Builders of assembly, dispensing and inspection machines need a linear axis that they can bolt down, plug into a servo drive and run. The product is an enclosed linear stage actuator with its own motor, sold by a components supplier. About 400 are needed a year. It is a middle-priced product: cost counts, but an axis that stops a line costs the customer more.

The stage works indoors in dry factories, where small parts, swarf and dust fall on it. It may lie flat or stand upright. The load must then stay put when power fails, and the drive must know its position at restart without a homing run. A programming error will some day drive the loaded carriage into the end of its travel at full speed, and nothing may break.

Some machine beds have two rows of M6 threads, 102 mm apart at 120 mm pitch. Others hold the stage from below or by clamps along its edges. Payload plates are fixed with M8 screws. Existing cables end in M23 connectors. Grease must go in without dismantling the stage.

| Need | Target or limit |
|---|---|
| Stroke | 300 mm |
| Payload, centred | 22.7 kg |
| Thrust | 968 N peak, 400 N continuous |
| Speed | at least 1,000 mm/s |
| Repeatability, from both directions | within 0.1 mm |
| Holding force with power off | at least 1,000 N |
| Running life at rated payload | 10,000 km |
| Motor supply | 230 V drive, 700 W |
| Protection | IP30 |
| Hand leaning on the housing | 200 N, with nothing rubbing inside |
| Length, width, height overall | 820 x 320 x 135 mm |
| Mass | 25 kg |

---

## What the loads ask for

Three cases matter: peak thrust of 968 N at the payload face, holding 1,000 N without power, and the full-speed crash. The moving mass is the 22.7 kg payload plus a carriage of about 4.6 kg, so 27.3 kg. At 1,124 mm/s it carries 17 J. The rotating parts add about 8 J, an estimate, so I allow 25.5 J for the end stops.

## Screw or belt

A belt on a 20-tooth, 5 mm pitch pulley moves 100 mm a turn. Peak thrust then needs 968 x 0.1 / 2π = 15.4 N m, so the motor needs a reducer, and a broken belt drops an upright load. A ball screw does without both.

The lead follows from speed and torque. A 10 mm lead needs 6,000 rpm at 1,000 mm/s, but the 20 mm diameter screw is rated for 3,500. A 40 mm lead needs 7.2 N m at peak thrust. A 20 mm lead needs 3,000 rpm at the target speed. At 90% efficiency, with 15 N of guide and strip drag and 0.22 N m of nut, bearing and seal drag, peak thrust takes 983 x 0.02 / (2π x 0.9) + 0.22 = 3.7 N m. A motor of 2 N m continuous and 4 N m peak covers that on paper.

## Slots in the sides, under a fixed roof

The usual slot along the top puts the seal where everything lands. I close the top and let the carriage out through a slot in each side. Its 14 mm deck passes through a 16.2 mm opening and turns up into two wings, whose payload faces stand 1.2 mm above the cover. This costs width: 282 mm over the wings, against 320 allowed.

Each slot is closed by a 25.4 x 0.15 mm stainless spring strip, held on magnet strips and clamped at both ends. An acetal liner on the carriage lifts it 12 mm round the wing's root. At a bend radius of 70 mm the strip sees 190,000 x 0.15 / 140 = 204 MPa, reversed at each ramp, against a fatigue limit near 0.4 x 1,275 = 510 MPa for full-hard 301. Acetal guides and a metal centre section cover the lifted part. They stand 1.0 mm off the side cover.

## Length, from the stroke outwards

The base is 300 stroke + 210 deck + 2 x 10 overtravel + 2 x 30 bumper = 590 mm. The motor sits in line, its front sunk 18 mm into the end cap. A motor folded alongside would shorten the stage, but needs a belt and room beside the body. With the 25 mm far cap, and the sockets reaching 124.5 mm past the other end, the total is 740 mm.

## Guides and screw supports

Two size 15 rails lie 168 mm apart, with two blocks each at 124 mm centres. Peak thrust acts 60.9 mm above the screw, which gives 59 N m, or 238 N a block. Weight adds 67 N. For 10,000 km, a block rated at 11.4 kN may carry 11,400 / ∛200 = 1,950 N.

Two opposed 7002 angular contact bearings hold the screw at the motor end. A retainer clamps their outer rings, standing 0.4 mm off the housing so that it surely meets them. The far bearing slides in its bore as the screw warms.

A rib under the carriage is the reference edge for the near blocks. The far rib stands clear, so the far blocks can follow their own rail until they are tightened.

## The crash

Each cap carries two rubber bumpers of 200 N/mm each. They absorb 25.5 J in √(2 x 25.5 / 400,000) = 11 mm. Running downward under peak thrust, they need 15 mm and push with 5.9 kN. The wings would reach the strip clamps after 17.7 mm, so under 3 mm remains. The motor's thrust and the inertia of the rotating parts together load the nut and the fixed bearings with about 2.5 kN.

That push acts at 68 mm height, while the cap's two M10 screws sit at 20 mm. Pivoting on the cap's lower edge, each screw sees 5.9 x 67 / 19 / 2 = 10.4 kN, or about 180 MPa; A2-70 stainless yields at 450 MPa.

## Motor, brake and encoder in one short body

I build the motor round a frameless stator and rotor. That gives us bearings, brake and encoder to assemble, but the motor ends 119 mm from the base with its brake inside. A complete bought motor is the simpler rival; the two are not yet compared on cost.

The stator is 60 mm across in a 59.92 mm seat, and drops in with the housing at 150 °C. The spring-applied brake lies behind the stator, with the rear bearing nested in its back. Its 4.1 N m holds 2π x 4.1 / 0.02 = 1,288 N. A multi-turn absolute encoder on the rear end removes the homing run.

## How the pieces are made at 400 a year

Base, side and top covers, carriage and stator housing have constant sections, so they are extruded and sawn, then machined at seats, holes and ends. The carriage's wings are milled to shape as well. The base section brings its T-slots, clamp grooves and cover grooves for free. Casting would need tooling for each piece and the same machining afterwards.

Caps, nut bracket and the other housings are milled from 6061-T6, with each bearing seat cut in the same set-up as the face that locates it. The acetal liners and guides are milled too. Strips, clamps and shims are laser-cut. The motor shaft and the bearing spacers are turned and ground.

Rails, blocks, screw, bearings, coupling, brake, encoder, stator and rotor are bought.

## A cover that needs help in the middle

The 3 mm top cover is held only at its ends, tight at the motor and free to grow lengthwise at the far cap. Two acetal rollers on the carriage run under ribs in it and hold it up where the carriage is. Shims set each roller so that it just touches. The roller forks stay 2.5 mm below the ribs.

## Wires stand still

No wire enters the body or moves with the carriage, so there is no cable track. Two right-angle M23 sockets on the motor carry power with the brake pair, and feedback with the thermal switch. Terminal posts bring the phases and thermal leads past the brake. The other leads run through two channels to the rear.

## Assembly and service

Rails and the plugs of the bed-screw holes go on the base first, then the screw as a bench-built unit, side covers, carriage, caps, motor, top cover, and last the strips. The carriage is pushed against the near blocks and tightened there. The far blocks, nut and floating housing are tightened after a run from end to end.

Grease reaches the blocks through plugged holes in both caps, and the nut through an 18 mm port in the far cap. The motor comes off with four M5 screws, because the coupling's jaws simply part. On an upright stage the carriage must be propped first, since the brake leaves with the motor. A forgotten prop would drop the load, so a yellow label on the motor cap says this on each side of the motor, beside the screws. A label holds nothing, so a lock for the carriage must be added; none is in the model yet. A strip is changed by removing its clamps, guides and centre section.

## Check against the brief

- **Stroke:** met, 300 mm plus 10 mm at each end.
- **Payload:** met by calculation with the thrust at the payload face, 305 N a block against 1,950 N. A tall payload tilts the carriage more and needs its own check.
- **Thrust:** to be tested. By calculation the motor can give 1,054 N peak and 488 N continuous; the drive limits these to 968 and 462 N. The peak's 9% margin rests on assumed drag and efficiency, the continuous figure on the stator's cooling. If either falls short, a longer stator is needed.
- **Speed:** met by calculation, 1,124 mm/s at 3,372 rpm.
- **Repeatability:** to be tested. The encoder is on the motor, so it cannot see the screw grow.
- **Holding:** met by calculation, 1,288 N.
- **Life:** to be tested. Guides pass by calculation; at 462 N of thrust and 15 N of drag, the 11.1 kN screw gives (11,100 / 477)³ x 20 km, about 252,000 km without the nut's preload. With it, 10,000 km allows 11,100 / ∛500 = 1,399 N in all, so the maker's preload figure is needed. The thrust pair's life is not yet calculated, since it depends on contact angle and preload. Wear of strips, liners, cover rollers and bearing seals is open.
- **Supply:** met, 230 V and 700 W.
- **IP30:** to be tested. The running gaps at the wings are 1.0 and 1.3 mm, against a 2.5 mm probe. The ten screw holes in the base's floor are 6.6 mm wide and would let the probe in over an open frame, so each is closed by a push-in plug. Where a bed screw is to go, a pin from below pushes the plug out before the stage is set down.
- **Hand load:** to be tested, above all with the carriage far from the hand, or with the hand on an edge above the deck, outside the rollers. The top cover's edges clear the carriage's deck by only 1.1 mm, so their sag must be worked out first.
- **Size:** met, 740 x 282 x 120 mm; the sockets set the height.
- **Mass:** 22.5 kg estimated, to be weighed.
- **Crash:** to be tested, given the small margin. The bumpers' force at 15 mm and the static ratings of nut and bearings must be checked beforehand.
- **Interfaces:** met mechanically, with ten M6 clearance holes at 120 x 102 mm, T-slots below, clamp grooves along the edges, four M8 threads in the wings and two M23 sockets. Their pin layouts must still be matched to the buyer's cables.
- **Cost:** not costed.

Four weak spots remain. An upright stage still lacks a lock to hold its carriage while the motor is off. The M6 bed screws can be reached only with the top cover off, and the buyer has yet to be asked whether that will do. There are no limit switches, so travel limits rest on the drive. The brake, earth and feedback leads must be threaded through the rear housing before it meets the stator, because the terminal posts then narrow its channels.

design.py (build123d, millimetres) builds the pieces and their assembly, and ends with product, the parts list, where each made piece names the folder of its shop programs. Its other words: bodies: what moves as one, the first standing still; joins: how the copies of a body hold; joints: a tree, each at 0 in the pose drawn; stops: copies that meet at the end of a range; couples: gears, screws, belts and cables; cables: drawn only; order: each copy with the way it comes from, and how far; show: about six seconds of the product at work; bends: pressed aside as the other moves; carries: the load of its use; yearly: how many are made in a year; spec: the ratings, loads, sizes and flows of such a product; drives: what moves each axis; tools: tool points with their payload; unit: two parts of one bought reducer or screw. Part 1 of 3:

FILE: design.py
"""Enclosed ball screw linear stage with strip seals and an inline servo motor: 250 frame, 300 stroke, 20 lead."""
import math
from collections import namedtuple

from build123d import *


# Holes that are drilled and then tapped or reamed: size, useful depth, and depth of the drill.
Tap = namedtuple("Tap", "d depth drilled")
Ream = namedtuple("Ream", "d depth drilled")
Screw = namedtuple("Screw", "d length")
PITCH = {2.5: 0.45, 3: 0.5, 4: 0.7, 5: 0.8, 6: 1, 8: 1.25, 10: 1.5, 12: 1.75}  # ISO metric coarse
CLEARANCE = {2.5: 2.9, 3: 3.4, 4: 4.5, 5: 5.5, 6: 6.6, 10: 11}
COUNTERBORE = {3: 6, 4: 8, 6: 11}
HEAD = {2.5: (4.5, 2), 3: (5.5, 2.5), 4: (7, 3), 5: (8.5, 4), 6: (10, 5), 10: (16, 8)}  # ISO 4762: head, key
LEAD_IN = 0.5
DOWEL = (5, 12)
DOWEL_TIGHT = Ream(4.98, 6, 7)
DOWEL_FREE = Ream(5.03, 7, 8)

# The axis
BASE_L = 590
HALF = 125  # half the base's width, and the plane on which the strips lie
MID = BASE_L / 2
TOP = 105.4  # payload face
AXIS_Z = 44.5
CARRIAGE_X = 272
STROKE = 300
LEAD = 20
PAYLOAD_KG = 22.7

# Base
FLOOR_Z = 11
PAD_Z, PAD_HALF = 14, 39  # seat of the screw's housings
T_SLOT_Y = 87.5
T_MOUTH, T_WIDE, T_NECK, T_DEEP = 8, 14.5, 4.5, 12.2  # for DIN 508 M6 T-nuts and the drop-in nuts of slot 8
T_WINDOW_X, T_WINDOW_L = MID - 20, 22  # the nuts go in from below, with the caps on
TOE_Z, TOE_Y = (4.3, 7.4), 119.5  # groove for toe clamps
FLANGE_Z = 10.5
HOOK_Y, HOOK_Z, HOOK_WALL = (115, 118), (10, 14), 3  # groove for the side cover's tongue
PEDESTAL_Y = (62, 100)
PEDESTAL_VOID = (87, 21, 13, 11)  # middle, width and height
SHOULDER_H, SHOULDER_W = 3, 4  # reference edge of a rail
MOUNT_HOLES = [(120 * k, y) for k in range(-2, 3) for y in (-51, 51)]  # M6 from above
MOUNT_SEAT_Z = 4.5
MOUNT_PLUG_BARBS = [-4]  # a hole's plug ends 0.5 above the machine bed

# Size 15 profile rails and blocks
RAIL_Y, RAIL_Z, RAIL_L = 84, 39.5, 560
RAIL_W, RAIL_H, RAIL_WAIST, RAIL_SINK = 15, 15, 11, 5.3
RAIL_HOLES = [60 * (k - 4.5) for k in range(10)]
RAIL_SCREW, RAIL_TAP = Screw(4, 16), Tap(4, 8, 10)
BLOCK_X = 62
BLOCK_L, BLOCK_STEEL, BLOCK_W, BLOCK_H, BLOCK_GAP = 61.4, 39.4, 34, 28, 4.3
BLOCK_HOLES = [(x, y) for x in (-13, 13) for y in (-13, 13)]
BLOCK_THREAD = 5
BLOCK_SCREW = Screw(4, 16)
GREASE_Z = RAIL_Z + BLOCK_H - 4.3

# Side covers, top cover and strip seals
SKIN_Y = 125.5
WALL = 3
SIDE_Z = (11.8, 64.4)
GROOVE_Z, GROOVE_W, GROOVE_DEEP = (22.6, 35.5, 48), 3, 0.8
SIDE_PORT = (120.7, 57)
PORT_BOSS, PORT_SLIT = 8.6, 1.7  # screw ports; the top cover's are solid and drilled in a jig
LIP_Y = 121
MAGNET_W, MAGNET_T, MAGNET_L = 5, 1.5, BASE_L - 2
CROWN_Z, SHOULDER, EAVES_MID, EAVES_Y, EAVES_Z = 104.2, (89, 102.7), (109.5, 98.3), 125.2, 90.6
COVER_PORT = (109.5, 94)
COVER_FLOAT = 0.7  # at the far end, for the saw's scatter and the top cover's growth
TRACK_Y, TRACK_W, TRACK_Z = 48, 14, 99  # ribs on which the rollers run
SIDE_SCREW, SIDE_TAP = Screw(4, 25), Tap(4, 14, 16)
COVER_SCREW, FLOAT_SCREW, COVER_TAP = Screw(4, 25), Screw(4, 30), Tap(4, 22, 24)
STRIP_Z, STRIP_W = 77.5, 25.4
STRIP_T = 0.15
RAMP_RISE, RAMP_FLAT, RAMP_R, RAMP_ANGLE = 12, 66, 70, 20  # the strip's way round a wing
CLAMP_X, CLAMP_W, CLAMP_T, CLAMP_PITCH = 5.5, 6.5, 3, 30
LOW_CLAMP_Z = 30.5
STRIP_SPAN = BASE_L + 2 * CLAMP_X + CLAMP_W
SMALL_SCREW, SMALL_TAP = Screw(3, 10), Tap(3, 8, 9.5)

# End caps
CAP_T, CAP_Z = 25, (1, 104.5)
CAP_KINK_Z, CAP_LEAN = 28.5, 8
CAP_SHOULDER_Y, CAP_CORNER_Z, CAP_EDGE_R = 88, 96.5, 3
CAP_STEP = ((119, 7.5), (HALF, 9.5))
CAP_NOTCH = (15, 6.5)  # under each T-slot
CAP_CUTTER_R = 3.2  # inside corners of bands, notches and steps
CAP_BOLT, CAP_BOLT_SEAT, CAP_BOLT_BORE, CAP_BOLT_EDGE = (71, 20), 9, 26, 1
CAP_SCREW, CAP_TAP = Screw(10, 30), Tap(10, 23, 27)
CAP_DOWEL, DOWEL_SLOT = (94, 32.5), 0.8  # one hole and one slot
COVER_SEAT, SIDE_SEAT, SIDE_RELIEF = 10.5, 15.5, 8.5
PLUG_RIM, PLUG_T, PLUG_SUNK, PLUG_ROOM, LIFT_THREAD = 2, 2, 2.6, 0.5, 12
NUT_PORT_D = 18  # passes a grease gun's 15 jaw coupler on a straight 150 tube
PRY_D, PRY_DEEP = 4, 1.2  # a screwdriver gets under each plug's rim
LABEL_AT, LABEL = (56, 60), (32, 40, 0.2)  # between the motor's screws and the grease ports
PURGE_AT, PURGE_SEAT, PURGE_D, PURGE_THREAD, PURGE_DEEP = (-106, 32), 24, 11, 5, 10
EARTH_AT, EARTH_SCREW, EARTH_TAP, EARTH_WASHER = (-14.5, 14.5), Screw(5, 8), Tap(5, 9, 11.5), (5.3, 10, 0.6)
POCKET_HALF, POCKET_TOP, POCKET_R = 36.5, 84, 4
POCKET_FLOOR = 7
HOLLOW_SIZE, HOLLOW_Z, HOLLOW_DEEP = (50, 56), 48, 12  # lightening pocket of the far cap
# A pair of bumpers stops the rated load from full speed in 11, or in 15 running downward under peak thrust.
# They swell to 56 as they do so, and the wings meet the strip clamps only after 17.7.
BUMPER_AT, BUMPER_D, BUMPER_H, BUMPER_STUD, BUMPER_TAP = (55, 68), 40, 30, 10, Tap(8, 12, 14)

# Carriage
WING_L, WING_Y, WING_Z, NOSE_R, HEEL_R = 239, (126.5, 141), 93.2, 10, 2
DECK_HALF, DECK_Z = 105, (70.5, 84.5)
RIB_Y, RIB_Z, RIB_EDGE = 43, 58, 1.5  # two ribs under the deck meet the bumpers
DATUM_Y, DATUM_PLAY = RAIL_Y - BLOCK_W / 2, 0.5  # the near rib is the blocks' reference edge, and the far one stands clear
BLOCK_PAD_Y, BRACKET_PAD_Y = 104, 38
RISER_Y, RISER_Z, RISER_R = 134, 64.3, 6.2
LINER_SEAT_Y, LINER_SCREW_X, LINER_SINK = 130.5, 10, 3.6
RISER_PLAN = [(16, LINER_SEAT_Y), (24, RISER_Y), (69, RISER_Y), (88, 129.5), (92, 123)]
LINER_HALF, LINER_Z, LINER_TIP, LINER_PLAY, STRIP_PLAY = 102, (64.5, 90.5), 0.8, 0.1, 0.05
PAYLOAD_X, PILOT_X, WING_HOLE_Y = (-57, 74), 62.5, 133
PAYLOAD_TAP, PAYLOAD_PILOT = Tap(8, 14.7, 16.6), Ream(5, 8, 9)  # screws reach 12 into the wing; the thread runs out in the riser, above the liner
BLOCK_SEAT_Z, BRACKET_SEAT_Z = 79.3, 78
GUIDE_Z, CENTRE_Z, CENTRE_L, SEAM = 58, 60, 80, 0.3
GUIDE_ROOM, CENTRE_ROOM, GUIDE_SINK = 0.75, 1.6, 3.2  # only plastic touches a strip
GUIDE_SCREW_X, GUIDE_SCREW_Y = (46, 66), 131
CENTRE_SCREW_X = 31
OVERTRAVEL = MID - STROKE / 2 - DECK_HALF - BUMPER_H

# Cover rollers
ROLLER_D, ROLLER_W, ROLLER_PIN, ROLLER_BORE = 13, 10, (4, 18), 4.1
FORK, FORK_SLOT, FORK_SCREW_X, FORK_SINK, FORK_PIN_HOLE = (38, 18, 11.5), (19, 10.4), 14, 3.2, 3.98
FORK_SCREW, FORK_TAP = Screw(3, 16), Tap(3, 8.5, 10)
FORK_SHIM = 0.5  # chosen from 0 to 1 at assembly, so that the roller just touches
FORK_Z = DECK_Z[1] + FORK_SHIM
ROLLER_Z = TRACK_Z - ROLLER_D / 2 + 0.03  # the cover rests on them

# Ball screw 20 x 20 with its nut and supports
SCREW_D, THREAD_X, THREAD_L = 20, 89, 470
JOURNAL_D, FIXED_L, LOCK_THREAD_L, DRIVE_D, DRIVE_L, FLOAT_L = 15, 45, 11, 12, 14, 13
NUT_D, NUT_L, NUT_FLANGE_D, NUT_FLANGE_T, NUT_FLATS, NUT_PCD = 39, 47, 62, 10, 46, 50
NUT_ANGLES, NUT_SCREW, NUT_TAP = (30, 150, 210, 330), Screw(5, 20), Tap(5, 12, 14.5)
NUT_ROOM = NUT_D + 0.6  # the nut centres itself on the screw before its flange is tightened
NUT_PORT_Y, NIPPLE_OUT = 30, 8
BRACKET_L, BRACKET_HALF, BRACKET_LOW, BRACKET_FOOT = 40, 36, 24.5, 20
BRACKET_HOLES, BRACKET_DOWELS = [(x, y) for x in (-12, 12) for y in (-29.5, 29.5)], [(0, -29.5), (0, 29.5)]
BRACKET_SCREW, BRACKET_TAP = Screw(6, 20), Tap(6, 14.5, 17.5)
SCREW_BEARING = (15, 32, 9, 20.4)  # 7002 and 6002: bore, outside, width, inner ring
HOUSING_HALF, HOUSING_TOP, FOOT_HALF, FOOT_H, FOOT_Y = 22, 21.5, 38, 12, 32.5
FIXED_L_HOUSING, FLOAT_L_HOUSING, SHOULDER_BORE = 28, 20, 27
FIXED_HOLES, FIXED_DOWELS = [(x, y) for x in (-8.5, 8.5) for y in (-FOOT_Y, FOOT_Y)], [(0, -FOOT_Y), (0, FOOT_Y)]
FLOAT_BORE = SCREW_BEARING[1] + 0.02  # the outer ring slides as the screw warms
FLOAT_HOLES = [(0, -FOOT_Y), (0, FOOT_Y)]
FOOT_SCREW, FOOT_TAP = Screw(5, 20), Tap(5, 9.5, 11)
RETAINER_W, RETAINER_T, RETAINER_SPIGOT, RETAINER_PILOT = 42, 8, 2, SCREW_BEARING[1] - 0.1
RETAINER_GAP = 0.4  # the spigot meets the outer rings first, and its screws clamp them
RETAINER_HOLES = [(a, b) for a in (-15.5, 15.5) for b in (-15.5, 15.5)]
RETAINER_SCREW, RETAINER_TAP = Screw(4, 16), Tap(4, 9, 11)  # tightened crosswise to 2 N m, since they draw the plate over the gap
SPACER_D, SPACER_BORE, SPACER_L, SPACER_EDGE = 20, 15.04, 9, 0.5  # one on each side of the thrust pair; the seals run on them
SEAL_D, SEAL_W, SEAL_SEAT = 28, 4, 4.3  # between its two seals the pair is greased for life
LOCKNUT_D, LOCKNUT_L = 25, 8
HUB_D, HUB_L, JAW_GAP, HUB_SCREW_R, HUB_SCREW_SEAT, HUB_SCREW = 32, 11, 13, 10.5, 3, Screw(4, 12)
FIXED_SEAT = 2 * SCREW_BEARING[2] + RETAINER_SPIGOT - RETAINER_GAP
BEARING_END = THREAD_X - SPACER_L
BEARING_X = BEARING_END - 2 * SCREW_BEARING[2]
FIXED_X = BEARING_X + FIXED_SEAT - FIXED_L_HOUSING / 2
RETAINER_END = BEARING_END + RETAINER_SPIGOT + RETAINER_T
FLOAT_X = THREAD_X + THREAD_L + SCREW_BEARING[2] / 2
DRIVE_END_X = THREAD_X - FIXED_L - DRIVE_L

# Motor. Its own frame: z runs from the flange's face to the rear, y is up.
MOTOR_W, MOTOR_R, MOTOR_SEAM = 70, 6, 0.4
FLANGE_T, STATOR_END, REAR_END, MOTOR_L = 7, 64.7, 96.5, 112
RELIEF_END, RELIEF_R = 49.5, 5.2
FLUTE_Y, FLUTE_DEEP = (8.5, 13.5), 2.2
MOTOR_PCD, PILOT_D, OUTPUT_D, OUTPUT_L = 75, 60, 11, 23  # bolt circle, pilot and shaft of IEC flange FF75
MOTOR_SCREW, LOCK_WASHER = Screw(5, 16), (5.1, 9.2, 1.2)
LID_HOLES = [(-20.5, 30.5), (20.5, 30.5), (-29.5, -19.5), (29.5, -19.5)]
LID_SCREW, LID_TAP, LID_EDGE = Screw(3, 20), Tap(3, 6, 7.5), 0.8
SOCKET_X, SOCKET_S, SOCKET_H, SOCKET_MOUTH, SOCKET_FLANGE = 14.5, 80, 28, 37.5, (25, 2.5)
SOCKET_HOLES = [(a, b) for a in (-9.9, 9.9) for b in (-9.9, 9.9)]
SOCKET_SCREW, SOCKET_TAP = Screw(2.5, 6), Tap(2.5, 4.2, 5)
SOCKET_NOSE, SOCKET_BORE, SOCKET_RING = 20, 19.5, (16, 1.5)
# Inside the motor. The front bearing lies in the flange's nose and the rear one in the brake's back
SPIGOT_PLAY = 0.03
BOND = 0.04  # play of the rotor's bonded seat, steel on steel
TIGHT = 0.01  # a ground journal in a bearing's bore
PILOT_L, NOSE_D, NOSE_L = 5.5, 35, 11
FLANGE_HOLES, FLANGE_SINK = [(x, y) for x in (-17, 17) for y in (-30.3, 30.3)], 3.3
TIE_SCREW, TIE_TAP, TIE_SINK = Screw(4, 35), Tap(4, 10, 12), 4.5
FRONT_BEARING, REAR_BEARING = (12, 28, 8, 17.1), (10, 26, 8, 15.1)  # 6001 and 6000
FRONT_BEARING_S, WAVE_WASHER, LIP_BORE = -8, (23, 27.6, 0.3, 1.4), 21
SPRING_SHIM = (20, 28, 0.2)  # keeps the wave washer off the aluminium
FRONT_FLOOR = FRONT_BEARING_S - WAVE_WASHER[3] - SPRING_SHIM[2]
FRONT_HUB_D, FRONT_HUB_END, TURNS_ROOM_D, TURNS_ROOM_S = 34, 0.5, 57, -3
STATOR_D, STATOR_BORE, STACK_S, STACK_L, SLOTS, END_TURNS = 60, 37, 3, 48, 12, (39.4, 54, 4.5)
STACK_END = STACK_S + STACK_L
STATOR_SEAT = STATOR_D - 0.08  # shrunk on at 150 C; 0.03 is left at 95 C, which holds over 100 N m
STATOR_KEY_AT, STATOR_KEY_D, KEY_GROOVE_D, KEY_SPOT_D = (0, -29.6), 3, 3.3, 4  # clocks the stator and its terminals
INSULATION = 0.8  # wall of the caps over the end turns, tested at 4 kV
ROTOR_D, ROTOR_BORE, POLES = 36, 18, 10
REGISTER_D, REGISTER_DEEP, SPIGOT_L = 64, 2.5, 2
CHANNEL_AT, CHANNEL_D, CHANNEL_S, LID_BAY_D = (13, 27.9), 10.5, STACK_END + 0.5, 9  # terminal posts and wires pass the brake here
POST_X, POST_W, POST_Y, POST_ROOT, POST_S = 13.5, 6, (27.4, 31.5), 21, STACK_END + 1
PHASE_POST_END, PHASE_PLUG, PHASE_PLUG_S, PHASE_PITCH = 84.5, (9, 4.4), 79.3, 3
THERMAL_POST_END, TWIN_PLUG, THERMAL_PLUG_S, TWIN_PITCH = 81, (5, 3), 77.5, 2
PLUG_L, PLUG_IN, PLUG_GRIP = 6, 3, 0.04
WIRE_HOLE, WIRE_HOLE_DEEP, BUSH_BORE, BUSH_L = 14, 9, 12.6, 2.5
PE_AT, PE_ROOM, PE_SCREW, PE_TAP, LUG_T, LUG_L, LUG_ANGLE = (28, 16.5), 7.5, Screw(3, 6), Tap(3, 6.5, 8), 0.8, 5, 165
PE_WASHER = (3.1, 6.2, 0.8)
END_WALL_S, ROOM_D, REAR_HUB_D, REAR_BEARING_S = 92, 58.6, 31, 86.5
BRAKE_D, BRAKE_L, BRAKE_BORE, BRAKE_PCD, BRAKE_ANGLES, BRAKE_THREAD = 58, 35, 16, 51, (90, 210, 330), 7
BRAKE_S = END_WALL_S - BRAKE_L
PLATE_T, DISC_D, DISC_T, ARMATURE_T, AIR_GAP, SLEEVE_D, COIL = 3, 45, 5, 4, 0.2, 5, (29, 44, 12)  # as released
POT_S = PLATE_T + DISC_T + AIR_GAP + ARMATURE_T
HEADER_R, HEADER_ANGLE, HEADER, HEADER_HOLE = 24, 22, (6.5, 4.5, 7), 9
BRAKE_HUB_S, BRAKE_HUB_L, BRAKE_HUB_D, BRAKE_HUB_BORE, BRAKE_SQUARE, SQUARE_PLAY = STACK_END + 1, 12, 26, 14, 20, 0.1
PARALLEL_KEY_B, PARALLEL_KEY_H, PARALLEL_KEY_L, PARALLEL_KEY_CHAMFER = 5, 5, 12, 0.3  # DIN 6885 A
KEY_S, KEYWAY_DEEP, HUB_KEYWAY = BRAKE_HUB_S + 0.3, 3, 2.3
KEY_FLOOR = BRAKE_HUB_BORE / 2 - KEYWAY_DEEP
ENCODER_D, ENCODER_H, ENCODER_EAR_X, ENCODER_EAR_T, BOARD_T, PLUG_ANGLE = 37, 7, 22, 2, 1.2, 116
ENCODER_PILOT = (LIP_BORE - 0.02, 1.5)  # enters the bore that is cut with the rear bearing's seat
DISC_HUB_D, DISC_HUB_S, DISC_HUB_L, STUB_D, STUB_END = 13, REAR_BEARING_S + REAR_BEARING[2], 8, 6, 99.7
LID_ROOM_D, LID_WALL, GASKET_T, GASKET_SQUEEZED = 61, 2, 0.5, 0.4
SHAFT_STEPS = [  # diameter, and the z at which it ends
    (OUTPUT_D, FRONT_BEARING_S - 1), (FRONT_BEARING[0] + TIGHT, FRONT_BEARING_S + FRONT_BEARING[2]), (16, STACK_S - 2), (21, STACK_S),
    (ROTOR_BORE - BOND, BRAKE_HUB_S), (BRAKE_HUB_BORE + 2 * TIGHT, BRAKE_HUB_S + BRAKE_HUB_L + 2), (13, REAR_BEARING_S),
    (REAR_BEARING[0] + TIGHT, DISC_HUB_S - 0.5), (STUB_D - TIGHT, STUB_END)]

LOW = (Align.CENTER, Align.CENTER, Align.MIN)
HIGH = (Align.CENTER, Align.CENTER, Align.MAX)
UP, DOWN, AHEAD, BACK = (0, 0, 1), (0, 0, -1), (1, 0, 0), (-1, 0, 0)
SIDES = (-1, 1)


def tan(degrees):
    return math.tan(math.radians(degrees))


def polar(radius, degrees):
    return radius * math.cos(math.radians(degrees)), radius * math.sin(math.radians(degrees))


NUT_HOLES = [polar(NUT_PCD / 2, a) for a in NUT_ANGLES]
MOTOR_HOLES = [polar(MOTOR_PCD / 2, a) for a in (45, 135, 225, 315)]
BRAKE_HOLES = [polar(BRAKE_PCD / 2, a) for a in BRAKE_ANGLES]
HEADER_AT = polar(HEADER_R, HEADER_ANGLE)
ENCODER_HOLES = [(a * ENCODER_EAR_X, 0) for a in SIDES]
CARRIAGE_BLOCK_HOLES = [(a * BLOCK_X + x, b * RAIL_Y + y) for a in SIDES for b in SIDES for x, y in BLOCK_HOLES]
FORK_HOLES = [(a * FORK_SCREW_X, b * TRACK_Y) for a in SIDES for b in SIDES]
GUIDE_HOLES = [(a * x, b * GUIDE_SCREW_Y) for a in SIDES for b in SIDES for x in GUIDE_SCREW_X]
CENTRE_HOLES = [(a * CENTRE_SCREW_X, b * GUIDE_SCREW_Y) for a in SIDES for b in SIDES]
LINER_FACE_Y = HALF + RAMP_RISE - STRIP_PLAY
FOOT_HOLES = [(FIXED_X + x, y) for x, y in FIXED_HOLES] + [(FLOAT_X + x, y) for x, y in FLOAT_HOLES]
CLAMP_HOLES_Z = [z + a * CLAMP_PITCH / 2 for z in (STRIP_Z, LOW_CLAMP_Z) for a in SIDES]
GREASE_PORTS = [(-RAIL_Y, GREASE_Z), (RAIL_Y, GREASE_Z)]  # for a push-on nozzle of 8 at most, and for lifting eyes
NUT_PORT = (-NUT_PORT_Y - NIPPLE_OUT, AXIS_Z)


def at(point, way=UP, x_dir=None):
    """The place at a point whose z axis points that way."""
    return Plane(origin=point, z_dir=way, x_dir=x_dir).location


def on(points, way=UP):
    return Locations(*[at(p, way) for p in points])


def pair(point):
    """A point and its twin across the stage."""
    return [(-point[0], point[1]), point]


def both_sides(half):
    return half + [(-p[0], *p[1:]) for p in reversed(half)]


def outline(points):
    """A polygon; a third number rounds that corner."""
    with BuildSketch() as shape:
        Polygon(*[p[:2] for p in points], align=None)
        for p in points:
            if len(p) == 3:
                fillet(shape.vertices().sort_by_distance((*p[:2], 0))[0], p[2])
    return shape.sketch


def sink(d, depth):
    """A flat-bottomed hole under each current location."""
    Cylinder(d / 2, depth, align=HIGH, mode=Mode.SUBTRACT)


def core(hole):
    """The drill for a tapped or reamed hole."""
    return round(hole.d - PITCH[hole.d], 2) if isinstance(hole, Tap) else round(hole.d - 0.2, 1)


def blind(hole):
    sink(hole.d, hole.depth)
    sink(core(hole), hole.drilled)


def seat(d, depth, edge=LEAD_IN):
    """A bore with a lead-in at its mouth."""
    sink(d, depth)
    Cone(d / 2, d / 2 + edge, edge, align=HIGH, mode=Mode.SUBTRACT)


def turned(profile):
    """A solid of revolution about z, from (radius, z) points."""
    with BuildPart() as piece:
        revolve(Plane.XZ * outline(profile), Axis.Z)
    return piece.part


def ring(bore, outside, length):
    return turned([(bore / 2, 0), (outside / 2, 0), (outside / 2, length), (bore / 2, length)])


# ---------------------------------------------------------------- base and covers

def base_section(stock=0):
    """The extrusion; stock is what the mill takes from its underside and seats."""
    mouth, wide, edge = T_MOUTH / 2, T_WIDE / 2, RAIL_Y - RAIL_W / 2
    inner, outer = PEDESTAL_Y
    half = [(T_SLOT_Y - mouth, -stock), (T_SLOT_Y - mouth, T_NECK), (T_SLOT_Y - wide, T_NECK), (T_SLOT_Y - wide, T_DEEP, 0.5),
            (T_SLOT_Y + wide, T_DEEP, 0.5), (T_SLOT_Y + wide, T_NECK), (T_SLOT_Y + mouth, T_NECK), (T_SLOT_Y + mouth, -stock),
            (HALF, -stock), (HALF, TOE_Z[0], 0.5), (TOE_Y, TOE_Z[0], 0.5), (TOE_Y, TOE_Z[1], 0.5), (HALF, TOE_Z[1], 0.5), (HALF, FLANGE_Z, 0.5),
            (HOOK_Y[1] + HOOK_WALL, FLANGE_Z), (HOOK_Y[1] + HOOK_WALL, HOOK_Z[1], 0.8), (HOOK_Y[1], HOOK_Z[1], 0.8), (HOOK_Y[1], HOOK_Z[0]),
            (HOOK_Y[0], HOOK_Z[0]), (HOOK_Y[0], HOOK_Z[1], 0.8), (HOOK_Y[0] - HOOK_WALL, HOOK_Z[1], 0.8), (HOOK_Y[0] - HOOK_WALL, FLOOR_Z, 1),
            (outer, FLOOR_Z, 3), (outer, RAIL_Z + stock), (edge + stock, RAIL_Z + stock), (edge + stock, RAIL_Z + SHOULDER_H),
            (edge - SHOULDER_W, RAIL_Z + SHOULDER_H, 1), (inner, RAIL_Z - 10, 5), (inner, FLOOR_Z, 3),
            (PAD_HALF, FLOOR_Z, 1), (PAD_HALF, PAD_Z + stock)]
    with BuildSketch() as section:
        add(outline(both_sides(half)))
        with Locations(*pair(PEDESTAL_VOID[:2])):
            RectangleRounded(*PEDESTAL_VOID[2:], 3, mode=Mode.SUBTRACT)
        with Locations(*pair(CAP_BOLT)):
            Circle(core(CAP_TAP) / 2, mode=Mode.SUBTRACT)
    return section.sketch


def nut_windows():
    with BuildSketch() as windows:
        with GridLocations(2 * T_WINDOW_X, 2 * T_SLOT_Y, 2, 2):
            RectangleRounded(T_WINDOW_L, T_WIDE, 3.2)
    return windows.sketch


def make_base():
    with BuildPart() as base:
        extrude(Plane.YZ * base_section(), amount=MID, both=True)
        extrude(nut_windows(), amount=T_NECK, mode=Mode.SUBTRACT)
        with on([(x, a * RAIL_Y, RAIL_Z) for x in RAIL_HOLES for a in SIDES]):
            blind(RAIL_TAP)
        with on([(x - MID, y, PAD_Z) for x, y in FOOT_HOLES]):
            blind(FOOT_TAP)
        with on([(FIXED_X + x - MID, y, PAD_Z) for x, y in FIXED_DOWELS]):
            blind(DOWEL_TIGHT)
        with on([(x, y, FLOOR_Z) for x, y in MOUNT_HOLES]):
            sink(CLEARANCE[6], FLOOR_Z)
            sink(COUNTERBORE[6], FLOOR_Z - MOUNT_SEAT_Z)
        for end in SIDES:
            with on([(end * MID, *p) for p in pair(CAP_BOLT)], (end, 0, 0)):
                sink(CAP_TAP.d, CAP_TAP.depth)
            with on([(end * MID, *p) for p in pair(CAP_DOWEL)], (end, 0, 0)):
                blind(DOWEL_TIGHT)
    return base.part


def side_cover_section():
    inner, lip, (low, high) = SKIN_Y - WALL, HALF - MAGNET_T, SIDE_Z
    tongue, foot = (HOOK_Y[0] + 0.3, HOOK_Y[1] - 0.3), HOOK_Z[1] + 0.3
    grooves = [p for z in GROOVE_Z for p in ((SKIN_Y, z - GROOVE_W / 2), (SKIN_Y - GROOVE_DEEP, z), (SKIN_Y, z + GROOVE_W / 2))]
    with BuildSketch() as section:
        add(outline([(inner, low, 0.5), (SKIN_Y, low, 0.5), *grooves, (SKIN_Y, high, 0.4), (lip, high), (lip, high + MAGNET_W, 0.4),
                     (LIP_Y, high + MAGNET_W, 0.4), (LIP_Y, SIDE_PORT[1]), (inner, SIDE_PORT[1]), (inner, foot + 2.5, 1), (tongue[0], foot + 2.5, 1),
                     (tongue[0], HOOK_Z[0], 0.8), (tongue[1], HOOK_Z[0], 0.8), (tongue[1], foot), (inner, foot)]))
        with Locations(SIDE_PORT):
            Circle(PORT_BOSS / 2)
            Circle(core(SIDE_TAP) / 2, mode=Mode.SUBTRACT)
            Rectangle(PORT_BOSS, PORT_SLIT, align=(Align.MAX, Align.CENTER), mode=Mode.SUBTRACT)
    return section.sketch


def make_side_cover():
    with BuildPart() as cover:
        extrude(Plane.YZ * side_cover_section(), amount=MID, both=True)
        for end in SIDES:
            with on([(end * MID, *SIDE_PORT)], (end, 0, 0)):
                sink(SIDE_TAP.d, SIDE_TAP.depth)
    return cover.part


def top_cover_section():
    lip, low = HALF - MAGNET_T, EAVES_Z - MAGNET_W
    under = [(y, z - WALL) for y, z in (SHOULDER, EAVES_MID, (0, CROWN_Z))]
    with BuildSketch() as section:
        with BuildLine():
            ThreePointArc(pair(SHOULDER)[0], (0, CROWN_Z), SHOULDER)
            ThreePointArc(pair(under[0])[0], under[2], under[0])
            for a in SIDES:
                ThreePointArc(*[(a * y, z) for y, z in (SHOULDER, EAVES_MID, (EAVES_Y, EAVES_Z + 1))])
                Polyline(*[(a * y, z) for y, z in ((EAVES_Y, EAVES_Z + 1), (EAVES_Y, EAVES_Z), (lip, EAVES_Z), (lip, low), (LIP_Y - 0.5, low), (LIP_Y - 0.5, EAVES_Z))])
                ThreePointArc(*[(a * y, z) for y, z in ((LIP_Y - 0.5, EAVES_Z), under[1], under[0])])
        make_face()
        with Locations(*pair((TRACK_Y, TRACK_Z))):
            Rectangle(TRACK_W, WALL, align=(Align.CENTER, Align.MIN))
        with Locations(*pair((COVER_PORT[0], COVER_PORT[1] - 0.5))):
            Circle(PORT_BOSS / 2)
    return section.sketch


def make_top_cover():
    with BuildPart() as cover:
        extrude(Plane.YZ * top_cover_section(), amount=BASE_L - COVER_FLOAT)
        for x, way in ((0, BACK), (BASE_L - COVER_FLOAT, AHEAD)):
            with on([(x, *p) for p in pair(COVER_PORT)], way):
                blind(COVER_TAP)
    return cover.part


def strip_way(offset):
    """Seen from above: all that lies between the stage's middle and the strip's path, moved outward by offset."""
    crest = RAMP_FLAT + (RAMP_R + offset) * tan(RAMP_ANGLE / 2)
    foot = crest + RAMP_RISE / tan(RAMP_ANGLE)
    return outline(both_sides([(BASE_L, 0), (BASE_L, HALF + offset), (foot, HALF + offset, RAMP_R - offset), (crest, HALF + RAMP_RISE + offset, RAMP_R + offset)]))


def make_strip_seal(carriage_x=CARRIAGE_X):
    """A flat strip of spring steel, as it lies round the carriage; its length is the same wherever that stands."""
    with BuildPart() as strip:
        with BuildSketch():
            add(strip_way(STRIP_T))
            add(strip_way(0), mode=Mode.SUBTRACT)
            with Locations((MID - carriage_x, HALF)):
                Rectangle(STRIP_SPAN, HALF, mode=Mode.INTERSECT)
        extrude(amount=STRIP_W / 2, both=True)
    return strip.part


def clamp_plan():
    with BuildSketch() as plan:
        RectangleRounded(CLAMP_PITCH + CLAMP_W, CLAMP_W, 0.5)
        with GridLocations(CLAMP_PITCH, 0, 2, 1):
            Circle(CLEARANCE[3] / 2, mode=Mode.SUBTRACT)
    return plan.sketch


def make_strip_clamp():
    with BuildPart() as clamp:
        extrude(clamp_plan(), amount=CLAMP_T)
    return clamp.part


# ---------------------------------------------------------------- end caps

def cap_face(z):
    """The x of a cap's outer face at that height; its joint face is x = 0."""
    return -CAP_T + max(z - CAP_KINK_Z, 0) * tan(CAP_LEAN)


CAP_SLOPE = Plane(origin=(-CAP_T, 0, CAP_KINK_Z), z_dir=(-1, 0, tan(CAP_LEAN)))


def cap_outline():
    return outline(both_sides([(HALF, CAP_Z[0]), (HALF, CAP_CORNER_Z, CAP_EDGE_R + 0.5), (CAP_SHOULDER_Y, CAP_Z[1], 20)]))


def cap_reliefs():
    """What is cut from a cap's rim: steps for toe clamps, notches at the T-slots, and a sunk band between the side covers' lower grooves."""
    (step_y, step_z), (_, rim_z) = CAP_STEP
    with BuildSketch() as reliefs:
        add(outline([(step_y, -10), (HALF + 12, -10), (HALF + 12, rim_z + 4), (step_y, step_z, CAP_CUTTER_R)]))
        with Locations((T_SLOT_Y, CAP_NOTCH[1])):
            RectangleRounded(CAP_NOTCH[0], 16, CAP_CUTTER_R, align=(Align.CENTER, Align.MAX))
        with Locations((HALF - GROOVE_DEEP, sum(GROOVE_Z[:2]) / 2)):
            RectangleRounded(12, GROOVE_Z[1] - GROOVE_Z[0] + GROOVE_W, CAP_CUTTER_R, align=(Align.MIN, Align.CENTER))
        mirror(about=Plane.YZ)
    return reliefs.sketch


def side_screw_reliefs():
    with BuildSketch() as reliefs:
        with Locations(*pair((SIDE_PORT[0] + 6, SIDE_PORT[1]))):
            SlotCenterToCenter(12, SIDE_RELIEF)
    return reliefs.sketch


def dowel_slot():
    with BuildSketch() as slot:
        with Locations(CAP_DOWEL):
            SlotCenterToCenter(DOWEL_SLOT, DOWEL_FREE.d)
    return slot.sketch


def motor_pocket():
    return outline(both_sides([(POCKET_HALF, -10), (POCKET_HALF, POCKET_TOP, POCKET_R)]))


def cap_blank():
    with BuildPart() as blank:
        extrude(Plane.YZ * cap_outline(), amount=-CAP_T)
        split(bisect_by=CAP_SLOPE, keep=Keep.BOTTOM)
        front = blank.edges().filter_by(lambda e: e.bounding_box().max.X < -1 and not (abs(e.center().Z - CAP_KINK_Z) < 0.01))
        fillet(front, CAP_EDGE_R)
    return blank.part


def plug_recess(port, hole):
    """Diameter and depth of the recess for a plug's head, and the place of the notch under its rim."""
    head = hole + 2 * PLUG_RIM
    return head + PLUG_ROOM, CAP_T + cap_face(port[1]) + PLUG_SUNK, (port[0], port[1] - head / 2 - PRY_D / 4)


def end_cap(ports):
    """What both caps share; ports are places, each with its bore."""
    with BuildPart() as cap:
        add(cap_blank())
        extrude(Plane.YZ * cap_reliefs(), amount=CAP_T, dir=BACK, mode=Mode.SUBTRACT)
        extrude(Plane.YZ.offset(-SIDE_SEAT) * side_screw_reliefs(), amount=CAP_T, dir=BACK, mode=Mode.SUBTRACT)
        with on([(-CAP_T, *p) for p in pair(CAP_BOLT)], BACK):
            sink(CLEARANCE[CAP_SCREW.d], CAP_T)
            seat(CAP_BOLT_BORE, CAP_T - CAP_BOLT_SEAT, CAP_BOLT_EDGE)
        with on([(-CAP_T, *p) for p in pair(COVER_PORT)], BACK):
            sink(COUNTERBORE[4], CAP_T - COVER_SEAT)
        with on([(-CAP_T, *p) for p in pair(COVER_PORT) + pair(SIDE_PORT)], BACK):
            sink(CLEARANCE[4], CAP_T)
        for port, hole in ports:
            recess, deep, notch = plug_recess(port, hole)
            with on([(-CAP_T, *port)], BACK):
                sink(hole, CAP_T)
                sink(recess, deep)
            with on([(-CAP_T, *notch)], BACK):
                sink(PRY_D, deep + PRY_DEEP)
        with on([(0, *pair(CAP_DOWEL)[0])], AHEAD):
            blind(DOWEL_FREE)
        extrude(Plane.YZ * dowel_slot(), amount=DOWEL_FREE.depth, dir=BACK, mode=Mode.SUBTRACT)
        with on([(0, *p) for p in pair(BUMPER_AT)], AHEAD):
            blind(BUMPER_TAP)
        for a in SIDES:
            with on([(-CLAMP_X, a * HALF, z) for z in CLAMP_HOLES_Z], (0, a, 0)):
                blind(SMALL_TAP)
            with on([(EARTH_AT[0], a * HALF, EARTH_AT[1])], (0, a, 0)):
                blind(EARTH_TAP)
    return cap.part


def make_motor_cap():
    with BuildPart() as cap:
        add(end_cap([(p, LIFT_THREAD) for p in GREASE_PORTS]))
        extrude(Plane.YZ.offset(-POCKET_FLOOR) * motor_pocket(), amount=CAP_T, dir=BACK, mode=Mode.SUBTRACT)
        with on([(-POCKET_FLOOR, 0, AXIS_Z)], BACK):
            seat(PILOT_D, POCKET_FLOOR)
        with on([(-POCKET_FLOOR, y, AXIS_Z + z) for y, z in MOTOR_HOLES], BACK):
            sink(MOTOR_SCREW.d, POCKET_FLOOR)
        with on([(-CAP_T, *PURGE_AT)], BACK):
            sink(PURGE_D + 1, CAP_T - PURGE_SEAT)
            sink(PURGE_THREAD - PITCH[PURGE_THREAD], CAP_T)
            sink(PURGE_THREAD, PURGE_DEEP)
    return cap.part


def far_cap_hollow():
    with BuildSketch() as hollow:
        with Locations((0, HOLLOW_Z)):
            RectangleRounded(*HOLLOW_SIZE, 8)
    return hollow.sketch


def make_far_cap():
    with BuildPart() as cap:
        add(end_cap([(p, LIFT_THREAD) for p in GREASE_PORTS] + [(NUT_PORT, NUT_PORT_D)]))
        extrude(Plane.YZ * far_cap_hollow(), amount=HOLLOW_DEEP, dir=BACK, mode=Mode.SUBTRACT)
    return cap.part


# ---------------------------------------------------------------- carriage

def wing_plan():
    return outline(both_sides([(WING_L / 2, WING_Y[0], HEEL_R), (WING_L / 2, WING_Y[1], NOSE_R)]))


def deck_plan():
    """The deck, whose side edges carry the ramp liners."""
    edge = [(DECK_HALF, RISER_PLAN[-1][1])] + [(*p, RISER_R) for p in reversed(RISER_PLAN)]
    return outline(both_sides([(x, -y, *r) for x, y, *r in reversed(edge)] + edge))


def carriage_section(stock=0):
    """The extrusion; stock is what the mill takes from its seats, shoulders and wings."""
    (low, high), pad = DECK_Z, RAIL_Z + BLOCK_H - stock
    inner, riser, outer = WING_Y[0] - 2 * stock, RISER_Y + 2 * stock, WING_Y[1] + 2 * stock
    wing = [(BLOCK_PAD_Y, pad), (BLOCK_PAD_Y, low, 1), (inner, low), (inner, RISER_Z - stock), (riser, RISER_Z - stock), (riser, WING_Z - stock),
            (outer, WING_Z - stock), (outer, TOP + stock), (inner, TOP + stock), (inner, high)]
    near, far = [[(BRACKET_PAD_Y - stock - 0.5, low - stock), (BRACKET_PAD_Y, low), (RIB_Y, low, 2), (RIB_Y, RIB_Z, 2), (shoulder - RIB_EDGE, RIB_Z),
                  (shoulder + stock, RIB_Z + RIB_EDGE + stock), (shoulder + stock, pad), *wing] for shoulder in (DATUM_Y, DATUM_Y - DATUM_PLAY)]
    return outline(far + [(-y, *rest) for y, *rest in reversed(near)])


def make_carriage():
    with BuildPart() as carriage:
        extrude(Plane.YZ * carriage_section(), amount=WING_L / 2, both=True)
        with BuildSketch(Plane.XY.offset(WING_Z)):
            Rectangle(BASE_L, BASE_L)
            add(deck_plan(), mode=Mode.SUBTRACT)
        extrude(amount=-WING_Z, mode=Mode.SUBTRACT)
        with BuildSketch(Plane.XY.offset(WING_Z)):
            Rectangle(BASE_L, BASE_L)
            with PolarLocations(0, 2):
                add(wing_plan(), mode=Mode.SUBTRACT)
        extrude(amount=TOP, mode=Mode.SUBTRACT)
        for places, hole in ((PAYLOAD_X, PAYLOAD_TAP), ([PILOT_X], PAYLOAD_PILOT)):
            with on([(x, a * WING_HOLE_Y, TOP) for x in places for a in SIDES]):
                seat(hole.d, hole.depth)
                sink(core(hole), hole.drilled)
        for holes, d, seat_z in ((CARRIAGE_BLOCK_HOLES, BLOCK_SCREW.d, BLOCK_SEAT_Z), (BRACKET_HOLES, BRACKET_SCREW.d, BRACKET_SEAT_Z)):
            with on([(*p, DECK_Z[1]) for p in holes]):
                sink(CLEARANCE[d], DECK_Z[1])
                sink(COUNTERBORE[d], DECK_Z[1] - seat_z)
        with on([(*p, DECK_Z[1]) for p in FORK_HOLES]):
            blind(FORK_TAP)
        with on([(*p, DECK_Z[0]) for p in BRACKET_DOWELS], DOWN):
            blind(DOWEL_FREE)
        with on([(*p, RISER_Z) for p in GUIDE_HOLES + CENTRE_HOLES], DOWN):
            blind(SMALL_TAP)
        for b in SIDES:
            with on([(a * LINER_SCREW_X, b * LINER_SEAT_Y, STRIP_Z) for a in SIDES], (0, b, 0)):
                blind(SMALL_TAP)
    return carriage.part


def liner_plan():
    with BuildSketch() as riser:
        with Locations((0, -LINER_PLAY)):  # the flats bear, and the flanks have play
            add(deck_plan())
        offset(amount=LINER_PLAY)
    with BuildSketch() as plan:
        add(strip_way(-STRIP_PLAY))
        with Locations((0, WING_Y[0])):
            Rectangle(2 * LINER_HALF, HALF, align=(Align.CENTER, Align.MIN), mode=Mode.INTERSECT)
        add(riser.sketch, mode=Mode.SUBTRACT)
        ends = plan.vertices().group_by(Axis.X)
        fillet(ends[0] + ends[-1], LINER_TIP)
    return plan.sketch


def make_ramp_liner():
    """The wearing face that peels a strip off its magnets and carries it round the riser."""
    with BuildPart() as liner:
        extrude(Plane.XY.offset(LINER_Z[0]) * liner_plan(), amount=LINER_Z[1] - LINER_Z[0], dir=UP)
        with on([(a * LINER_SCREW_X, LINER_FACE_Y, STRIP_Z) for a in SIDES], (0, 1, 0)):
            sink(CLEARANCE[3], LINER_FACE_Y - LINER_SEAT_Y)
            sink(COUNTERBORE[3], LINER_SINK)
    return liner.part


def guide_plan():
    return outline([(CENTRE_L / 2 + SEAM, WING_Y[0]), (WING_L / 2, WING_Y[0], HEEL_R), (WING_L / 2, WING_Y[1], NOSE_R), (CENTRE_L / 2 + SEAM, WING_Y[1])])


def make_right_guide():
    """Covers the strip on the ramp, and lays it back on the magnets."""
    with BuildPart() as guide:
        extrude(Plane.XY.offset(GUIDE_Z) * guide_plan(), amount=WING_Z - SEAM - GUIDE_Z)
        extrude(Plane.XY.offset(RISER_Z) * strip_way(GUIDE_ROOM), amount=WING_Z, mode=Mode.SUBTRACT)
        with on([(x, GUIDE_SCREW_Y, GUIDE_Z) for x in GUIDE_SCREW_X], DOWN):
            sink(CLEARANCE[3], RISER_Z - GUIDE_Z)
            sink(COUNTERBORE[3], GUIDE_SINK)
    return guide.part


def make_left_guide():
    with BuildPart() as guide:
        add(make_right_guide())
        mirror(about=Plane.YZ, mode=Mode.REPLACE)
    return guide.part


def centre_profile():
    wall, top = HALF + RAMP_RISE + CENTRE_ROOM, WING_Z - SEAM
    return outline([(WING_Y[0], CENTRE_Z), (WING_Y[1], CENTRE_Z), (WING_Y[1], top), (wall, top), (wall, RISER_Z), (WING_Y[0], RISER_Z)])


def make_centre_section():
    with BuildPart() as section:
        extrude(Plane.YZ * centre_profile(), amount=CENTRE_L / 2, both=True)
        with on([(a * CENTRE_SCREW_X, GUIDE_SCREW_Y, RISER_Z) for a in SIDES]):
            sink(CLEARANCE[3], RISER_Z - CENTRE_Z)
    return section.part


def fork_plan():
    with BuildSketch() as plan:
        RectangleRounded(*FORK[:2], 3)
        RectangleRounded(*FORK_SLOT, 3.2, mode=Mode.SUBTRACT)
    return plan.sketch


def make_roller_fork():
    with BuildPart() as fork:
        extrude(fork_plan(), amount=FORK[2])
        with on([(a * FORK_SCREW_X, 0, FORK[2]) for a in SIDES]):
            sink(CLEARANCE[3], FORK[2])
            sink(COUNTERBORE[3], FORK_SINK)
        with on([(0, FORK[1] / 2, ROLLER_Z - FORK_Z)], (0, 1, 0)):
            sink(FORK_PIN_HOLE, FORK[1])
    return fork.part


def make_fork_shim():
    with BuildPart() as shim:
        extrude(fork_plan(), amount=FORK_SHIM)
        with GridLocations(2 * FORK_SCREW_X, 0, 2, 1):
            Hole(CLEARANCE[3] / 2)
    return shim.part


def make_roller():
    with BuildPart() as roller:
        Cylinder(ROLLER_D / 2, ROLLER_W)
        chamfer(roller.edges().filter_by(GeomType.CIRCLE), LEAD_IN)
        Hole(ROLLER_BORE / 2)
    return roller.part


# ---------------------------------------------------------------- screw supports; x is the screw's axis

def bracket_profile():
    return outline(both_sides([(BRACKET_FOOT, -BRACKET_LOW, 3), (BRACKET_HALF, BRACKET_HALF - BRACKET_FOOT - BRACKET_LOW, 3), (BRACKET_HALF, DECK_Z[0] - AXIS_Z)]))


def make_nut_bracket():
    top = DECK_Z[0] - AXIS_Z
    with BuildPart() as bracket:
        extrude(Plane.YZ * bracket_profile(), amount=BRACKET_L / 2, both=True)
        with on([(BRACKET_L / 2, 0, 0)], AHEAD):
            seat(NUT_ROOM, BRACKET_L)
        with on([(BRACKET_L / 2, *p) for p in NUT_HOLES], AHEAD):
            blind(NUT_TAP)
        with on([(*p, top) for p in BRACKET_HOLES]):
            blind(BRACKET_TAP)
        with on([(*p, top) for p in BRACKET_DOWELS]):
            blind(DOWEL_TIGHT)
    return bracket.part


def housing_profile():
    sole = PAD_Z - AXIS_Z
    return outline(both_sides([(FOOT_HALF, sole), (FOOT_HALF, sole + FOOT_H, 1), (HOUSING_HALF, sole + FOOT_H, 6.2), (HOUSING_HALF, HOUSING_TOP, 3)]))


def make_fixed_housing():
    end, sole = FIXED_L_HOUSING / 2, PAD_Z - AXIS_Z
    with BuildPart() as housing:
        extrude(Plane.YZ * housing_profile(), amount=end, both=True)
        with on([(end, 0, 0)], AHEAD):
            seat(SCREW_BEARING[1], FIXED_SEAT)
            sink(SHOULDER_BORE, FIXED_L_HOUSING)
        with on([(-end, 0, 0)], BACK):
            seat(SEAL_D, SEAL_SEAT)
        with on([(end, *p) for p in RETAINER_HOLES], AHEAD):
            blind(RETAINER_TAP)
        with on([(*p, sole) for p in FIXED_HOLES], DOWN):
            sink(CLEARANCE[FOOT_SCREW.d], FOOT_H)
        with on([(*p, sole) for p in FIXED_DOWELS], DOWN):
            blind(DOWEL_FREE)
    return housing.part


def make_floating_housing():
    end = FLOAT_L_HOUSING / 2
    with BuildPart() as housing:
        extrude(Plane.YZ * housing_profile(), amount=end, both=True)
        with on([(-end, 0, 0)], BACK):
            seat(FLOAT_BORE, FLOAT_L_HOUSING)
        with on([(*p, PAD_Z - AXIS_Z) for p in FLOAT_HOLES], DOWN):
            sink(CLEARANCE[FOOT_SCREW.d], FOOT_H)
    return housing.part


def retainer_plan():
    with BuildSketch() as plan:
        RectangleRounded(RETAINER_W, RETAINER_W, 4)
    return plan.sketch


def make_bearing_retainer():
    with BuildPart() as retainer:
        extrude(retainer_plan(), amount=-RETAINER_T)
        Cylinder(RETAINER_PILOT / 2, RETAINER_SPIGOT, align=LOW)
        chamfer(retainer.edges().group_by(Axis.Z)[-1], LEAD_IN)
        Hole(SHOULDER_BORE / 2)
        with on([(0, 0, -RETAINER_T)], DOWN):
            seat(SEAL_D, SEAL_SEAT)
        with Locations(*RETAINER_HOLES):
            Hole(CLEARANCE[RETAINER_SCREW.d] / 2)
    return retainer.part


def make_bearing_spacer():
    with BuildPart() as spacer:
        Cylinder(SPACER_D / 2, SPACER_L, align=LOW)
        Hole(SPACER_BORE / 2)
        chamfer(spacer.edges().filter_by(GeomType.CIRCLE), SPACER_EDGE)
    return spacer.part


# ---------------------------------------------------------------- motor

def motor_outline():
    with BuildSketch() as shape:
        RectangleRounded(MOTOR_W, MOTOR_W, MOTOR_R)
    return shape.sketch


def make_motor_flange():
    """It centres on the stator's stack, and is the shoulder that this is pushed to."""
    with BuildPart() as flange:
        extrude(motor_outline(), amount=FLANGE_T)
        chamfer(flange.edges().group_by(Axis.Z)[-1], MOTOR_SEAM)
        Cylinder((PILOT_D - SPIGOT_PLAY) / 2, PILOT_L, align=HIGH)
        chamfer(flange.edges().group_by(Axis.Z)[0], LEAD_IN)
        Cylinder(NOSE_D / 2, NOSE_L, align=HIGH)
        with on([(0, 0, FLANGE_T)]):
            seat(STATOR_D + SPIGOT_PLAY, FLANGE_T - STACK_S)
            sink(TURNS_ROOM_D, FLANGE_T - TURNS_ROOM_S)
        with on([(*STATOR_KEY_AT, FLANGE_T)]):
            sink(KEY_SPOT_D, FLANGE_T - STACK_S)
        with Locations((0, 0, FRONT_HUB_END)):
            Cylinder(FRONT_HUB_D / 2, FRONT_HUB_END - TURNS_ROOM_S, align=HIGH)
            seat(FRONT_BEARING[1], FRONT_HUB_END - FRONT_FLOOR)
            sink(LIP_BORE, FRONT_HUB_END + NOSE_L)
        with on([(*p, 0) for p in MOTOR_HOLES], DOWN):
            sink(CLEARANCE[MOTOR_SCREW.d], FLANGE_T)
        with on([(*p, 0) for p in FLANGE_HOLES], DOWN):
            sink(CLEARANCE[3], FLANGE_T)
            sink(COUNTERBORE[3], FLANGE_SINK)
    return flange.part


def stator_housing_section(stock=0):
    side, (near, far) = MOTOR_W / 2, FLUTE_Y
    flutes = [(side, -far - 0.5), (side - FLUTE_DEEP, -far), (side, -near), (side, near), (side - FLUTE_DEEP, far), (side, far + 0.5)]
    with BuildSketch() as section:
        add(outline(both_sides([(side, -side, MOTOR_R), *flutes, (side, side, MOTOR_R)])))
        Circle(STATOR_SEAT / 2 - stock, mode=Mode.SUBTRACT)
        with Locations(STATOR_KEY_AT):
            Circle(KEY_GROOVE_D / 2, mode=Mode.SUBTRACT)
    return section.sketch


def corner_reliefs():
    """Room for the four screws that hold the motor."""
    inner = MOTOR_HOLES[0][0] - RELIEF_R
    with BuildSketch() as reliefs:
        with PolarLocations(0, 4):
            add(outline([(inner, inner, RELIEF_R), (MOTOR_W, inner), (MOTOR_W, MOTOR_W), (inner, MOTOR_W)]))
    return reliefs.sketch

def make_stator_housing():
    with BuildPart() as housing:
        extrude(Plane.XY.offset(FLANGE_T) * stator_housing_section(), amount=STATOR_END - FLANGE_T)
        extrude(corner_reliefs(), amount=RELIEF_END, mode=Mode.SUBTRACT)
        with on([(0, 0, STATOR_END)]):
            seat(REGISTER_D, REGISTER_DEEP)
        with on([(0, 0, STATOR_END - REGISTER_DEEP)]):
            seat(STATOR_SEAT, 1)
        with on([(*p, STATOR_END) for p in pair(CHANNEL_AT)]):
            sink(CHANNEL_D, STATOR_END - CHANNEL_S)
        with on([(*p, STATOR_END) for p in MOTOR_HOLES]):
            blind(TIE_TAP)
        with on([(*p, FLANGE_T) for p in FLANGE_HOLES], DOWN):
            blind(SMALL_TAP)
    return housing.part


def make_rear_housing():
    """A cup round the brake. The hub on its end wall centres bearing and brake, and the lip behind it the encoder."""
    front, wall = STATOR_END - SPIGOT_L, REAR_END - END_WALL_S
    with BuildPart() as housing:
        extrude(Plane.XY.offset(STATOR_END) * motor_outline(), amount=REAR_END - STATOR_END)
        levels = housing.edges().group_by(Axis.Z)
        chamfer(levels[0] + levels[-1], MOTOR_SEAM)
        with Locations((0, 0, front)):
            Cylinder((REGISTER_D - SPIGOT_PLAY) / 2, SPIGOT_L, align=LOW)
        chamfer(housing.edges().group_by(Axis.Z)[0], LEAD_IN)
        with on([(0, 0, front)], DOWN):
            seat(ROOM_D, END_WALL_S - front)
        with Locations((0, 0, REAR_BEARING_S)):
            Cylinder((REAR_HUB_D - SPIGOT_PLAY) / 2, END_WALL_S - REAR_BEARING_S, align=LOW)
        with on([(0, 0, REAR_BEARING_S)], DOWN):
            seat(REAR_BEARING[1], REAR_BEARING[2])
        with on([(0, 0, REAR_END)]):
            seat(LIP_BORE, wall, MOTOR_SEAM)
        with on([(*p, REAR_END) for p in pair(CHANNEL_AT)]):
            sink(CHANNEL_D, REAR_END - front)
        with on([(*p, REAR_END) for p in MOTOR_HOLES]):
            sink(CLEARANCE[TIE_SCREW.d], REAR_END - STATOR_END)
            sink(COUNTERBORE[TIE_SCREW.d], TIE_SINK)
        with on([(*p, REAR_END) for p in LID_HOLES]):
            blind(LID_TAP)
        for holes, d in ((BRAKE_HOLES, CLEARANCE[3]), ([HEADER_AT], HEADER_HOLE), (ENCODER_HOLES, SOCKET_SCREW.d)):
            with on([(*p, REAR_END) for p in holes]):
                sink(d, wall)
        with on([(*PE_AT, REAR_END)]):
            blind(PE_TAP)
        with on([(a * SOCKET_X, MOTOR_W / 2, SOCKET_S) for a in SIDES], (0, 1, 0)):
            sink(WIRE_HOLE, WIRE_HOLE_DEEP)
        with on([(a * SOCKET_X + x, MOTOR_W / 2, SOCKET_S + z) for a in SIDES for x, z in SOCKET_HOLES], (0, 1, 0)):
            blind(SOCKET_TAP)
    return housing.part


def lid_room():
    """Round the encoder, with bays for the wires and the earth screw."""
    with BuildSketch() as room:
        Circle(LID_ROOM_D / 2)
        with Locations(*pair(CHANNEL_AT)):
            Circle(LID_BAY_D / 2)
        with Locations(Location(PE_AT, LUG_ANGLE) * Pos(LUG_L / 2, 0)):
            SlotCenterToCenter(LUG_L, PE_ROOM)
    return room.sketch


def make_motor_cover():
    joint = REAR_END + GASKET_SQUEEZED
    with BuildPart() as cover:
        extrude(Plane.XY.offset(joint) * motor_outline(), amount=MOTOR_L - joint)
        chamfer(cover.edges().group_by(Axis.Z)[-1], LID_EDGE)
        extrude(lid_room(), amount=MOTOR_L - LID_WALL, mode=Mode.SUBTRACT)
        with Locations(*[(*p, joint) for p in LID_HOLES]):
            Hole(CLEARANCE[3] / 2)
    return cover.part


def gasket_plan():
    with BuildSketch() as plan:
        add(motor_outline())
        add(lid_room(), mode=Mode.SUBTRACT)
        with Locations(*LID_HOLES):
            Circle(CLEARANCE[3] / 2, mode=Mode.SUBTRACT)
    return plan.sketch


def make_cover_gasket():
    with BuildPart() as gasket:
        extrude(gasket_plan(), amount=GASKET_T)
    return gasket.part


def shaft_profile():
    """Radius and z from the output end to the encoder's stub; each step has a lead-in."""
    starts = [-OUTPUT_L] + [z for _, z in SHAFT_STEPS]
    sizes = [0] + [d for d, _ in SHAFT_STEPS] + [0]
    points = []
    for k, (d, end) in enumerate(SHAFT_STEPS):
        first, last = (LEAD_IN if d - other > 3 * LEAD_IN else max(d - other, 0) / 2 for other in (sizes[k], sizes[k + 2]))
        points += [(d / 2 - first, starts[k]), (d / 2, starts[k] + first), (d / 2, end - last), (d / 2 - last, end)]
    return list(dict.fromkeys((round(r, 3), round(z, 3)) for r, z in points))


KEYWAY = Plane((0, KEY_FLOOR, KEY_S + PARALLEL_KEY_L / 2), UP, (0, 1, 0))


def keyway_plan():
    with BuildSketch(KEYWAY) as plan:
        SlotOverall(PARALLEL_KEY_L, PARALLEL_KEY_B)
    return plan.sketch


def make_motor_shaft():
    profile = shaft_profile()
    with BuildPart() as shaft:
        revolve(Plane.XZ * outline([(0, profile[0][1]), *profile, (0, profile[-1][1])]), Axis.Z)
        extrude(keyway_plan(), amount=PARALLEL_KEY_H, mode=Mode.SUBTRACT)
        with on([(0, 0, STUB_END)]):
            blind(SMALL_TAP)
    return shaft.part


# ---------------------------------------------------------------- bought: inside the motor

def make_stator_stack():
    with BuildPart() as stack:
        with BuildSketch():
            Circle(STATOR_D / 2)
            with Locations(STATOR_KEY_AT):
                Circle(STATOR_KEY_D / 2)
            Circle(STATOR_BORE / 2, mode=Mode.SUBTRACT)
            with PolarLocations(0, SLOTS):
                add(stator_slot(), mode=Mode.SUBTRACT)
            with PolarLocations(STATOR_BORE / 2, SLOTS):
                Rectangle(4, 1.5, mode=Mode.SUBTRACT)
        extrude(amount=STACK_L)
    return stack.part


def stator_slot():
    return outline([(END_TURNS[0] / 2, -3), (26.5, -4.8), (26.5, 4.8), (END_TURNS[0] / 2, 3)])


def make_stator_winding():
    bore, outside, high = END_TURNS
    with BuildPart() as winding:
        with BuildSketch():
            with PolarLocations(0, SLOTS):
                add(stator_slot())
        extrude(amount=STACK_L)
        add(turned([(bore / 2, -high, 1.5), (outside / 2, -high, 1.5), (outside / 2, 0), (bore / 2, 0)]))
        mirror(about=Plane.XY.offset(STACK_L / 2))
    return winding.part


def plug_section(long, wide):
    """One corner is cut off, so that a plug goes in one way only."""
    x, y = long / 2, wide / 2
    return outline([(-x, -y), (x, -y), (x, y - 0.8), (x - 0.8, y), (-x, y)])


def make_plug(size):
    with BuildPart() as plug:
        extrude(plug_section(size[0] + PLUG_GRIP, size[1]), amount=PLUG_L)  # held by friction
    return plug.part


def post_socket(x, s):
    """The floor of a plug's socket in a terminal post."""
    return at((x, POST_Y[1] - PLUG_IN, s), (0, 1, 0), UP)


def make_front_insulator():
    bore, outside, high = END_TURNS
    with BuildPart() as cap:
        add(ring(bore - 2 * INSULATION, outside + 2 * INSULATION, high + INSULATION))
        add(ring(*END_TURNS), mode=Mode.SUBTRACT)
    return cap.part
